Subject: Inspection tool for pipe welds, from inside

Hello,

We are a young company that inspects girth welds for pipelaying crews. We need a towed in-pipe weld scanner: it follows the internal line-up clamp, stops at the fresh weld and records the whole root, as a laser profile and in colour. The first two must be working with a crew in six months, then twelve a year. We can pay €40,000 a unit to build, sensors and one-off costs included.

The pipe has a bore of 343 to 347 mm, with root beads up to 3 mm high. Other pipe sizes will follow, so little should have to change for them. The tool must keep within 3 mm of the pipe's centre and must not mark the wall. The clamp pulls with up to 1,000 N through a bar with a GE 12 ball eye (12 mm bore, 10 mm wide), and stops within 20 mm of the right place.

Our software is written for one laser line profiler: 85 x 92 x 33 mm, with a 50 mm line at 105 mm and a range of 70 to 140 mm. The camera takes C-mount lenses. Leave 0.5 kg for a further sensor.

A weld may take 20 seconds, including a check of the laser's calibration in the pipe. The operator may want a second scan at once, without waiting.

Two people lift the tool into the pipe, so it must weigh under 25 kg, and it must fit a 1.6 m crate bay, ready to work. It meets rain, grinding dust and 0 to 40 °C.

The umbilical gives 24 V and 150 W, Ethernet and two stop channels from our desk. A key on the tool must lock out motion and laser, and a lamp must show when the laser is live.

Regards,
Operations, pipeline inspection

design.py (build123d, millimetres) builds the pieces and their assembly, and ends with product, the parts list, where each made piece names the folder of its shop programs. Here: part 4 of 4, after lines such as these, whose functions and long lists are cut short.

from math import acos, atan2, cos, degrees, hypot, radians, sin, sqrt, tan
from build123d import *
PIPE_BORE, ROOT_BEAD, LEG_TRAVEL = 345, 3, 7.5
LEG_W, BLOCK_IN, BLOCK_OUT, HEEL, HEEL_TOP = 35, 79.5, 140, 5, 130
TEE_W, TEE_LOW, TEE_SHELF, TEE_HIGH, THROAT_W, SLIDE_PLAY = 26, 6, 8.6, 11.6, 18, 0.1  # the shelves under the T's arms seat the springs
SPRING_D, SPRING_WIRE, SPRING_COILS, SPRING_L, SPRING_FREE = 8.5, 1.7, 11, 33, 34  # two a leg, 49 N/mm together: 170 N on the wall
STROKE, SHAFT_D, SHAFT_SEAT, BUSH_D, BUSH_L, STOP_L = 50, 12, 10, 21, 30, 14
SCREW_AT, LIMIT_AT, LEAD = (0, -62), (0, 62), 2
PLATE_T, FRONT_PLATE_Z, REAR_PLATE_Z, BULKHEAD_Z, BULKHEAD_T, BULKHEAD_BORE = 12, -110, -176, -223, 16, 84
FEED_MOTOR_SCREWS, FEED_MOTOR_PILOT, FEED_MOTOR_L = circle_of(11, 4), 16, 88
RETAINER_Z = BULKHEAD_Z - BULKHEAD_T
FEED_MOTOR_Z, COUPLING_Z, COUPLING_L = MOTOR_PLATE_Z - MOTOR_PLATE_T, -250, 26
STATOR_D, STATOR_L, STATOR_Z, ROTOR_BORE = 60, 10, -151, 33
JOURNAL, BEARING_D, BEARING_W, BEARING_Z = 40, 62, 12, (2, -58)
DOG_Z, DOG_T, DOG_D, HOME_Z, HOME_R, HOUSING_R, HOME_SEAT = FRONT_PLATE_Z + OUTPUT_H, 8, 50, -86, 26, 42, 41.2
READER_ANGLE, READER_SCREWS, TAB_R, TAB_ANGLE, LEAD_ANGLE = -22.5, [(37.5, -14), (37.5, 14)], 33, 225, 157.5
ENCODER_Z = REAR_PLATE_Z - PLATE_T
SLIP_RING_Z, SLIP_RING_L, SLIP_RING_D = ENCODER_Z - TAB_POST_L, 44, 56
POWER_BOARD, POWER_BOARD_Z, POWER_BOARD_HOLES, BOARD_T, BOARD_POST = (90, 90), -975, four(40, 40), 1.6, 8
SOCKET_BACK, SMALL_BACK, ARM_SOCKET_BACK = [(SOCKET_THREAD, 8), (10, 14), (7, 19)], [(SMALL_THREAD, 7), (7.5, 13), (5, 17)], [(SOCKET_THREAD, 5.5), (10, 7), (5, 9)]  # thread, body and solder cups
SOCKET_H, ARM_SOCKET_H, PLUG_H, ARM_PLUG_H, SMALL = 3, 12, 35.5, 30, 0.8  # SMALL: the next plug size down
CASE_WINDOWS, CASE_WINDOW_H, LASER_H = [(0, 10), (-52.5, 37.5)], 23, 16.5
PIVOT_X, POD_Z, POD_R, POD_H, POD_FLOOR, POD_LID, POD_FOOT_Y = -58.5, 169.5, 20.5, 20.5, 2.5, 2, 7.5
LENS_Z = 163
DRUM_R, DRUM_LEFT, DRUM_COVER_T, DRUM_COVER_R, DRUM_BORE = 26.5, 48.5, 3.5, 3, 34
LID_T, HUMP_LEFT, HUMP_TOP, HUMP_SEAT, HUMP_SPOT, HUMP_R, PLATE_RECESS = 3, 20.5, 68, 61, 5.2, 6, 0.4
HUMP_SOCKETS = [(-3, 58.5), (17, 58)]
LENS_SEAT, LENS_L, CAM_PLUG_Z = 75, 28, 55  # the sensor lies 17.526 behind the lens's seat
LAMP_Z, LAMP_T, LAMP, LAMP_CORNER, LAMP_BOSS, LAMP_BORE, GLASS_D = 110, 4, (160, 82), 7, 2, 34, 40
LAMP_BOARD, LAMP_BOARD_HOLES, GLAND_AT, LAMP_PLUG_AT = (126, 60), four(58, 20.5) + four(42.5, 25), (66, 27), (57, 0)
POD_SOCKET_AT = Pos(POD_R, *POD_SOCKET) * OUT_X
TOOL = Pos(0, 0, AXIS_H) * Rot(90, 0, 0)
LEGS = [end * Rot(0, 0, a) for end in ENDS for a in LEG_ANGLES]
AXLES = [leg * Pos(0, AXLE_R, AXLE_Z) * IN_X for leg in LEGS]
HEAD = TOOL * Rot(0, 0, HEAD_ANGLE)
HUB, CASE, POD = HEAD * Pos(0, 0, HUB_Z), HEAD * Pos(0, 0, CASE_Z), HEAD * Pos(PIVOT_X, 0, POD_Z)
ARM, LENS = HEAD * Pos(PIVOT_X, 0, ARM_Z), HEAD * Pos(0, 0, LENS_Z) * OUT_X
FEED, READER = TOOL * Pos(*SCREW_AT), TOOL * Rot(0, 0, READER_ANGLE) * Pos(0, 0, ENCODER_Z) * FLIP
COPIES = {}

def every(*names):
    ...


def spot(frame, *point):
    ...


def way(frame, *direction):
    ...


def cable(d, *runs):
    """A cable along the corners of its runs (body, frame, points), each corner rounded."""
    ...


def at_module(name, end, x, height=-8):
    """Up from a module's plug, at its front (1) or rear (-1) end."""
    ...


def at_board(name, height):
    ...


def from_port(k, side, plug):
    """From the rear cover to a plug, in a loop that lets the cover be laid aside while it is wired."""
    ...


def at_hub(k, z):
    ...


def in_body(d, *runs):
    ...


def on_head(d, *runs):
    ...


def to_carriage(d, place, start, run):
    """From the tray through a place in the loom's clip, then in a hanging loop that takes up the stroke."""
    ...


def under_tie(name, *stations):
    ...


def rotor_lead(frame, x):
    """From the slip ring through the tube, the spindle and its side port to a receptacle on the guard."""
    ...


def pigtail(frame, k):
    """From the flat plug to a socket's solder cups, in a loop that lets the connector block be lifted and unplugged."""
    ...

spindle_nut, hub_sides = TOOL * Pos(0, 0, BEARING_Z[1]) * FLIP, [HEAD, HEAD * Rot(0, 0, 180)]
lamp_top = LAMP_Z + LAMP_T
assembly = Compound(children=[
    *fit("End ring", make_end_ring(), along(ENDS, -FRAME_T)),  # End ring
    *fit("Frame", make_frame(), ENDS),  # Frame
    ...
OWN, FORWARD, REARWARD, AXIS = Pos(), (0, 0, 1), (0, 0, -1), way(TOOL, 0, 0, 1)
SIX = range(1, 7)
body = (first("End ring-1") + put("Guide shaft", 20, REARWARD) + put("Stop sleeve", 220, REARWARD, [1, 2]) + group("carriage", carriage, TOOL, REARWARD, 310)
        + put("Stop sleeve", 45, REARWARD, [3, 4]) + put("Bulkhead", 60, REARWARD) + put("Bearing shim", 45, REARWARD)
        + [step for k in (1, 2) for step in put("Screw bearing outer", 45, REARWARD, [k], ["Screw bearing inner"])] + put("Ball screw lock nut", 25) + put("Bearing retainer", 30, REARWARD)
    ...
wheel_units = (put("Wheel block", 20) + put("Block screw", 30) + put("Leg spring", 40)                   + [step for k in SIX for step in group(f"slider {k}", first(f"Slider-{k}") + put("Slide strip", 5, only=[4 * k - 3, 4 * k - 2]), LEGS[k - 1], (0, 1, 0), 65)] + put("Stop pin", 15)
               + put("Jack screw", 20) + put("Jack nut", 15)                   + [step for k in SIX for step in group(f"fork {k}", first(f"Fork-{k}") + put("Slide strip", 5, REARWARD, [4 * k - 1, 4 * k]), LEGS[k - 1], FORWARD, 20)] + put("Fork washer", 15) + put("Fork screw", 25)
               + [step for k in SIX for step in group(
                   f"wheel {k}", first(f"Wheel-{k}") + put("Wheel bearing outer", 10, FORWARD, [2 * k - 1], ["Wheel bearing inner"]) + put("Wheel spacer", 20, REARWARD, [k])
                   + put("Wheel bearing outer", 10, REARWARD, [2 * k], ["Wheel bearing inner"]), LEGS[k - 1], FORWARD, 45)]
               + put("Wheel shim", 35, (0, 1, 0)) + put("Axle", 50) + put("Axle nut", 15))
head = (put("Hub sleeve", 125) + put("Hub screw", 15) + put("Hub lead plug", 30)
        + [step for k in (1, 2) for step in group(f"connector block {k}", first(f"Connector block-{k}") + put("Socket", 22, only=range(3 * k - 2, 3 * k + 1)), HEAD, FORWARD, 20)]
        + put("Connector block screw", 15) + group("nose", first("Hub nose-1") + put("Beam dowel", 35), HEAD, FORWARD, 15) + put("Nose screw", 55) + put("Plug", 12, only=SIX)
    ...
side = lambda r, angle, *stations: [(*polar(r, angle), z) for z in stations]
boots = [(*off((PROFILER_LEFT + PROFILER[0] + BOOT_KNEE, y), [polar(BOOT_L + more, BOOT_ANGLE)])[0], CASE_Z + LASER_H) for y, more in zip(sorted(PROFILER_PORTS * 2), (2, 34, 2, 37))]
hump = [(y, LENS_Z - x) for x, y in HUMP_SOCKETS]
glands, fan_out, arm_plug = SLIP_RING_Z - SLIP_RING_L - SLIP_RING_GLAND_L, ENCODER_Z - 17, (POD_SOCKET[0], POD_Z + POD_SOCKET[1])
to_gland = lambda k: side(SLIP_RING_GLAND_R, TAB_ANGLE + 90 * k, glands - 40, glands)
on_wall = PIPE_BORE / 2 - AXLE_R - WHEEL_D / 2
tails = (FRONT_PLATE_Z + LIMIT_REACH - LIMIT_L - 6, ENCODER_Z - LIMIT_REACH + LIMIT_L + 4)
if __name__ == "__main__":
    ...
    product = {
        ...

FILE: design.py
        "bodies": {
            "frame": ["End ring-1"],
            **{f"leg {k}": [f"{name}-{k}" for name in ("Slider", "Stop pin", "Jack screw", "Jack nut", "Fork", "Wheel spacer", "Axle", "Axle nut")]
               + [f"{name}-{j}" for name in ("Fork washer", "Fork screw", "Wheel bearing inner", "Wheel shim") for j in (2 * k - 1, 2 * k)]
               + [f"Slide strip-{j}" for j in range(4 * k - 3, 4 * k + 1)] for k in SIX},
            **{f"wheel {k}": [f"Wheel-{k}", f"Wheel bearing outer-{2 * k - 1}", f"Wheel bearing outer-{2 * k}"] for k in SIX},
            "feed screw": every("Ball screw", "Screw bearing inner", "Ball screw lock nut", "Coupling", "Coupling screw", "Feed motor shaft"),
            "carriage": every("Front plate", "Rear plate", "Ball bush", "Ball nut", "Ball nut screw", "Limit switch", "Motor housing", "Carriage dowel", "Motor housing screw", "Rear plate screw", "Stator",
                              "Reducer housing", "Reducer screw", "Tube bearing outer", "Encoder reader", "Reader screw", "Slip ring stator", "Cable tie", "Tab post", "Tab screw", "Spindle housing", "Housing screw",
                              "Home switch", "Switch nut", "Spindle bearing outer", "Outer spacer", "Clamp ring", "Clamp ring screw"),
            "rotor": every("Rotor", "Rotor carrier", "Rotor screw", "Reducer input"),
            "head": every("Spindle", "Spindle nut", "Spindle bearing inner", "Inner spacer", "Reducer output", "Drive dog", "Dog screw", "Cable tube", "Tube bearing inner", "Encoder ring",
                          "Encoder screw", "Slip ring rotor", "Slip ring screw", "Hub sleeve", "Hub dowel", "Hub screw", "Hub nose", "Nose screw", "Connector block", "Connector block screw",
                          "Socket", "Arm socket", "Small socket", "Plug", "Small plug", "Beam", "Beam cap", "Beam cap screw", "Profiler plate", "Profiler plate screw", "Profiler", "Profiler window", "Profiler screw",
                          "Profiler plug", "Profiler cover", "Profiler cover screw", "Arm housing", "Arm housing screw", "Arm lid", "Arm lid screw", "Arm servo", "Arm servo screw",
                          "Camera housing", "Camera clamp", "Camera clamp screw", "Pinch screw", "Drum cover", "Drum screw", "Camera", "Camera screw", "Lens", "Lens glass", "Lens lock screw", "Camera processor",
                          "Processor screw", "Camera lid", "Hump screw", "Camera lid screw", "Collar", "Flange screw", "Lamp plate", "Lens window", "Lamp gland", "Lamp board",
                          "Lamp board screw", "Hood", "Lamp baffle", "Lamp pane", "Hood screw", "Spindle nut screw", "Oldham disc", "Guard post", "Hub guard", "Guard screw", "Hub receptacle",
                          "Hub lead plug", "Arm plug", "Beam dowel", "Cap dowel", "Clamp key screw", "Camera plug"),
            "arm": every("Arm", "Arm screw", "Reference pin", "Arm servo shaft"),
        },
        # The panels' ends in the end rings and under the joint ring, the hub's faces, the head's lids, the clevis, the hood and its pane lie in non-setting sealant, the sliders are greased, and every screw is set with medium threadlocker: none is drawn
        "joins": [  # glue: retaining compound in the round seats, epoxy for the rod plugs, slide strips and receptacles, optical cement for the glass, and silicone under the panels, which is cut through for service
            *[[f"{name} panel-{k}", f"Longeron-{j}", "glue"] for name in ("Front", "Rear") for k in (1, 2, 3) for j in (k, k % 3 + 1)],
            *[[f"Stop pin-{k}", f"Slider-{k}", "glue"] for k in SIX],
            *[[f"Slide strip-{4 * k - 3 + j}", f"{name}-{k}", "glue"] for k in SIX for j, name in enumerate(("Slider", "Slider", "Fork", "Fork"))],
            *[[name, "Clevis-1", "glue"] for name in every("Tow spacer")],
            *[[name, "Motor housing-1", "press"] for name in every("Carriage dowel")],
            *[[name, "Beam cap-1", "press"] for name in every("Cap dowel")],
            *[join for k in (1, 2) for join in ([f"Hub receptacle-{k}", "Hub guard-1", "glue"], [f"Hub lead plug-{k}", f"Hub receptacle-{k}", "snap"])],
            *[[f"Rod plug-{j}", f"Tie rod-{k}", "glue"] for j, k in ((1, 1), (2, 2), (3, 3), (4, 1), (5, 3), (6, 2))],
            *[[f"Wheel bearing outer-{k}", f"Wheel-{(k + 1) // 2}", "press"] for k in range(1, 13)],
            *[[name, "End ring-1", "press"] for name in every("Guide shaft")],
            *[[f"Hub seal-{k}", f"End ring-{k}", "press"] for k in (1, 2)],
            *[[f"Stop sleeve-{k}", f"Guide shaft-{2 - k % 2}", "press"] for k in range(1, 5)],
            *[[f"Ball bush-{k}", "Front plate-1" if k < 3 else "Rear plate-1", "glue"] for k in range(1, 5)],
            *[[name, "Tray-1", "press"] for name in every("Tray nut", "Board post")],
            *[[f"Plug-{k}", name, "snap"] for k, name in enumerate(every("Socket"), 1)],
            ["Stator-1", "Motor housing-1", "glue"], ["Rotor-1", "Rotor carrier-1", "glue"], ["Cable tube-1", "Drive dog-1", "glue"], ["Tube bearing outer-1", "Rear plate-1", "press"],
            ["Small plug-1", "Small socket-1", "snap"], ["Hub dowel-1", "Spindle-1", "press"], ["Reference pin-1", "Arm-1", "glue"], ["Lens window-1", "Lamp plate-1", "glue"],
            ["Lens glass-1", "Lens-1", "glue"], ["Cable tie-1", "Slip ring stator-1", "tie"],
            ["Arm plug-1", "Arm socket-1", "snap"], ["Camera plug-1", "Camera-1", "press"], ["Beam dowel-1", "Hub nose-1", "press"],
            ["Beam-1", "Beam cap-1", "clamp"], ["Beam-1", "Camera clamp-1", "clamp"],
        ],
        "joints": [
            {"name": "feed", "type": "slide", "on": "frame", "moves": "carriage", "at": spot(TOOL, 0, 0, FRONT_PLATE_Z), "axis": AXIS, "range": [0, STROKE]},
            {"name": "feed screw", "type": "hinge", "on": "frame", "moves": "feed screw", "at": spot(FEED, 0, 0, RETAINER_Z), "axis": AXIS},
            {"name": "scan", "type": "hinge", "on": "carriage", "moves": "head", "at": spot(TOOL, 0, 0, BEARING_Z[0]), "axis": AXIS},
            {"name": "rotor", "type": "hinge", "on": "carriage", "moves": "rotor", "at": spot(TOOL, 0, 0, STATOR_Z), "axis": AXIS},
            {"name": "arm", "type": "hinge", "on": "head", "moves": "arm", "at": spot(POD, 0, 0, 0), "axis": way(TOOL, *REARWARD), "range": [0, 90]},
            *[{"name": f"leg {k}", "type": "slide", "on": "frame", "moves": f"leg {k}", "at": spot(leg, 0, BLOCK_OUT, TEE_HIGH), "axis": way(leg, 0, 1, 0), "range": [-LEG_TRAVEL, 0]} for k, leg in enumerate(LEGS, 1)],
            *[{"name": f"wheel {k}", "type": "hinge", "on": f"leg {k}", "moves": f"wheel {k}", "at": spot(axle, 0, 0, 0), "axis": way(axle, 0, 0, 1 if k > 3 else -1)} for k, axle in enumerate(AXLES, 1)],
        ],
        "stops": [
            {"joint": "feed", "at": 0, "between": ["Ball bush-3", "Stop sleeve-3"]}, {"joint": "feed", "at": STROKE, "between": ["Ball bush-1", "Stop sleeve-1"]},
            {"joint": "arm", "at": 90, "between": ["Arm-1", "Arm housing-1"]},
            *[{"joint": f"leg {k}", "at": end, "between": [f"{name}-{k}", f"Wheel block-{k}"]} for k in SIX for end, name in ((0, "Stop pin"), (-LEG_TRAVEL, "Jack screw"))],
        ],
        "springs": [{"copy": name, "from": ["frame", spot(place, 0, 0, 0)], "to": [f"leg {k // 2 + 1}", spot(place, 0, 0, SPRING_L)]} for k, (name, place) in enumerate(zip(every("Leg spring"), COPIES["Leg spring"]))],
        "couples": [
            {"follows": "feed screw", "drive": "feed", "ratio": -360 / LEAD, "between": ["Ball screw-1", "Ball nut-1"], "unit": True},
            {"follows": "rotor", "drive": "scan", "ratio": -100, "between": ["Reducer input-1", "Reducer output-1"], "unit": True},
        ],
        # Scan: one turn in 10 s; its drive is limited to the reducer's peak, and to the reducer's rated 7.8 N m while it scans.
        "drives": [
            {"joint": "feed", "by": ["Feed motor-1", "Feed motor shaft-1"], "rated": 140, "peak": 280, "speed": 20},
            {"joint": "scan", "by": ["Stator-1", "Rotor-1"], "rated": 7.8, "peak": 28, "speed": 36},
            {"joint": "arm", "by": ["Arm servo-1", "Arm servo shaft-1"], "rated": 0.1, "peak": 0.18, "speed": 90},
        ],
        "tools": [{"on": "Profiler-1", "at": spot(CASE, -PIPE_BORE / 2, 0, LASER_H), "payload_kg": 0.5}],  # where the laser meets the wall
        # Rails, all 24 V from the umbilical at the power inlet (150 W at most, from an isolated 15 A supply at the desk), behind the power board's 7.5 A fuse:
        #   logic, 2 A: computer (which feeds the inclinometer), network switch (0.75 A fuse), camera and lamp (1.1 A fuse);
        #   drives, 5 A, behind both stop relays and an inrush limiter: scan drive, feed drive, arm servo (1.1 A fuse);
        #   laser, 0.3 A, behind both stop relays and a 0.75 A fuse: profiler and emission lamp.
        # The stop button and its safety controller are at the operator's desk. Two channels hold the force-guided relays in through the power inlet, and a third wire reports their break contacts:
        # after a stop, a lost umbilical or a welded contact, nothing starts until both have dropped and the reset button is pressed. The key switch on the tool opens both coils, and so locks out drives and laser.
        # Scan drive (5 A, 15 A peak): stator with Hall sensors, ring encoder, home switch. Feed drive (0.4 A, 0.8 A peak): gear motor with encoder, two limit switches. No brake and no fan.
        # Four cables reach the slip ring: head power (logic, arm, laser, 0 V), a gigabit lead each for camera and profiler, and the signal cable from the scan drive.
        # That carries the computer's RS-485 bus, which runs through inclinometer and drives, on to the arm servo, and two triggers by scan angle: one for the profiler, one for camera and lamp.
        # Two leads run on to each hub receptacle, one for data and one for supplies and signals. Upper block: camera data, camera power and trigger, lamp power and trigger.
        # Lower block: arm servo power and bus, profiler power and trigger, profiler data.
        "cables": [
            in_body(6, from_port(2, 40, at_board("inlet", 0)[0])),
            in_body(4, from_port(0, -15, at_board("key", 0)[0])),
            in_body(4, from_port(1, 5, at_board("lamp", 0)[0])),
            in_body(5, from_port(3, -40, at_module("Network switch", -1, -20)[0])),
            in_body(4, at_board("scan", -15), [(-45, -15, -900), (-45, -5, -660)], at_module("Scan drive", -1, -22, 0)[::-1]),
            in_body(4, at_board("feed", -8), [(-50, -8, -890), (-50, -8, -710)], at_module("Feed drive", -1, -18)[::-1]),
            in_body(4, at_board("computer", 16), at_module("Computer", -1, 22, 16)[::-1]),
            in_body(3, at_board("switch", -2), at_module("Network switch", -1, 20, -2)[::-1]),
            in_body(4, at_module("Network switch", 1, -12, 16), at_module("Computer", -1, -22, 16)[::-1]),
            in_body(3, at_module("Computer", 1, 0, 12), at_module("Inclinometer", -1, 0, 12)[::-1]),
            in_body(3, at_module("Inclinometer", 1, 0), at_module("Feed drive", -1, 0)[::-1]),
            in_body(3, at_module("Feed drive", 1, 0, -4), at_module("Scan drive", -1, 0, -4)[::-1]),
            in_body(4, at_module("Feed drive", 1, -10, 6), [(-10, 6, -560), (-20, SCREW_AT[1], -495), (*SCREW_AT, -440), (*SCREW_AT, FEED_MOTOR_Z - FEED_MOTOR_L)]),
            to_carriage(5, 0, at_board("head", 26), to_gland(1)),
            to_carriage(5, 2, at_module("Network switch", 1, 8, 26), to_gland(2)),
            to_carriage(5, 8, at_module("Network switch", 1, -4, 32), to_gland(3)),
            to_carriage(3, 7, at_module("Scan drive", 1, 4, 0), to_gland(0)),
            to_carriage(5, 4, at_module("Scan drive", 1, -22, 4), under_tie("motor", SLIP_RING_Z + 4) + side(24.5, LEAD_ANGLE, ENCODER_Z - 4, STATOR_Z - STATOR_L - 7)),
            to_carriage(4, 6, at_module("Scan drive", 1, 14, 0), under_tie("encoder", ENCODER_Z - 10)),
            to_carriage(3, 5, at_module("Scan drive", 1, 24, 0), under_tie("home", fan_out) + side(72, 0, fan_out, HOME_Z) + [(HOME_R + 30, 0, HOME_Z)]),
            to_carriage(3, 1, at_module("Feed drive", 1, 19, 10),
                        under_tie("front limit", fan_out) + side(68, 60, fan_out, tails[0] - 26) + [(12, LIMIT_AT[1], tails[0] - 20), (*LIMIT_AT, tails[0] - 8), (*LIMIT_AT, tails[0])]),
            to_carriage(3, 3, at_module("Feed drive", 1, -17, 14), under_tie("rear limit", fan_out) + side(68, 120, fan_out, tails[1] + 13) + [(*LIMIT_AT, tails[1] + 13), (*LIMIT_AT, tails[1])]),
            *[rotor_lead(frame, x) for frame in hub_sides for x in (-2, 2)],
            *[pigtail(frame, k) for frame in hub_sides for k in range(3)],
            on_head(5.5, at_hub(0, 109), [(-48, 63, 125), (-43, *hump[0]), (HUMP_LEFT - SOCKET_H - PLUG_H, *hump[0])]),
            on_head(4, at_hub(1, 108), [(-26, 48, 114), (-34, 58, 132), (-24, *hump[1]), (HUMP_LEFT - SOCKET_H - PLUG_H * SMALL, *hump[1])]),
            cable(4, ("head", HEAD, at_hub(2, 110) + [(50, 42, 110), (76, 36, LENS_Z - GLAND_AT[0])]),
                  ("head", LENS, [(*GLAND_AT, 92), (*GLAND_AT, lamp_top)])),
            *[cable(1.2, ("head", LENS, [(GLAND_AT[0] + k * 1.3, GLAND_AT[1], z) for z in (lamp_top, lamp_top + 15)] + [(LAMP_PLUG_AT[0], LAMP_PLUG_AT[1] - 2 * k, z) for z in (lamp_top + 15, lamp_top + LAMP_BOSS + BOARD_T)]))
              for k in (-1, 0, 1)],
            on_head(5.5, at_hub(3, 108), [(41, -26, 118), (43, -15, 136), (35, *arm_plug), (PIVOT_X + POD_R + ARM_SOCKET_H + ARM_PLUG_H, *arm_plug)]),
            on_head(5.5, at_hub(4, 114), [(36, -55, 111), (85, -71, 97)], boots[3:1:-1]),
            on_head(5.5, at_hub(5, 113), [(-17.5, -74, 113), (40, -77, 94), (91, -85, 94)], boots[1::-1]),
            *[cable(2.5, ("head", LENS, [(x, y, HUMP_LEFT + back[-1][1]), (x, y, 52), (x / 2 + 6, 33, 52), (x / 2 + 6, 33, 37)])) for (x, y), back in zip(HUMP_SOCKETS, (SOCKET_BACK, SMALL_BACK))],
            cable(2.5, ("head", LENS, [(0, 33, 37), (0, 33, CAM_PLUG_Z), (0, DRUM_BORE / 2 + 5, CAM_PLUG_Z)])),
            *[cable(1, ("head", POD * POD_SOCKET_AT, [(x, 0, -ARM_SOCKET_BACK[-1][1]), (x, 0, -11.6)])) for x in (-1.8, -0.6, 0.6, 1.8)],
        ],
        "order": body + wheel_units + head,
        "show": [
            {"move": {**{f"wheel {k}": 180 for k in SIX}, **{f"leg {k}": on_wall - ROOT_BEAD for k in SIX}}, "seconds": 0.6},
            {"move": {**{f"wheel {k}": 360 for k in SIX}, **{f"leg {k}": on_wall for k in SIX}}, "seconds": 0.5},
            {"move": {"feed": 40, "arm": 90}, "seconds": 1.2},
            {"move": {"arm": 0}, "seconds": 0.6},
            {"light": True, "seconds": 0.2},
            {"move": {"scan": 360}, "seconds": 3, "steady": True},
            {"move": {"feed": 0}, "seconds": 0.8},
        ],
        "stands": False,
        "mounted": ["Clevis-1"],  # the clevis only tows it, and the wheels carry its weight
        "part_of": "internal line-up clamp, inside the pipe",
        "spec": {"grams": 20500, "volts": 24, "watts": 150, "loads": [{"on": "Tow pin-1", "newtons": 1000, "way": way(TOOL, *REARWARD)}]},
    }
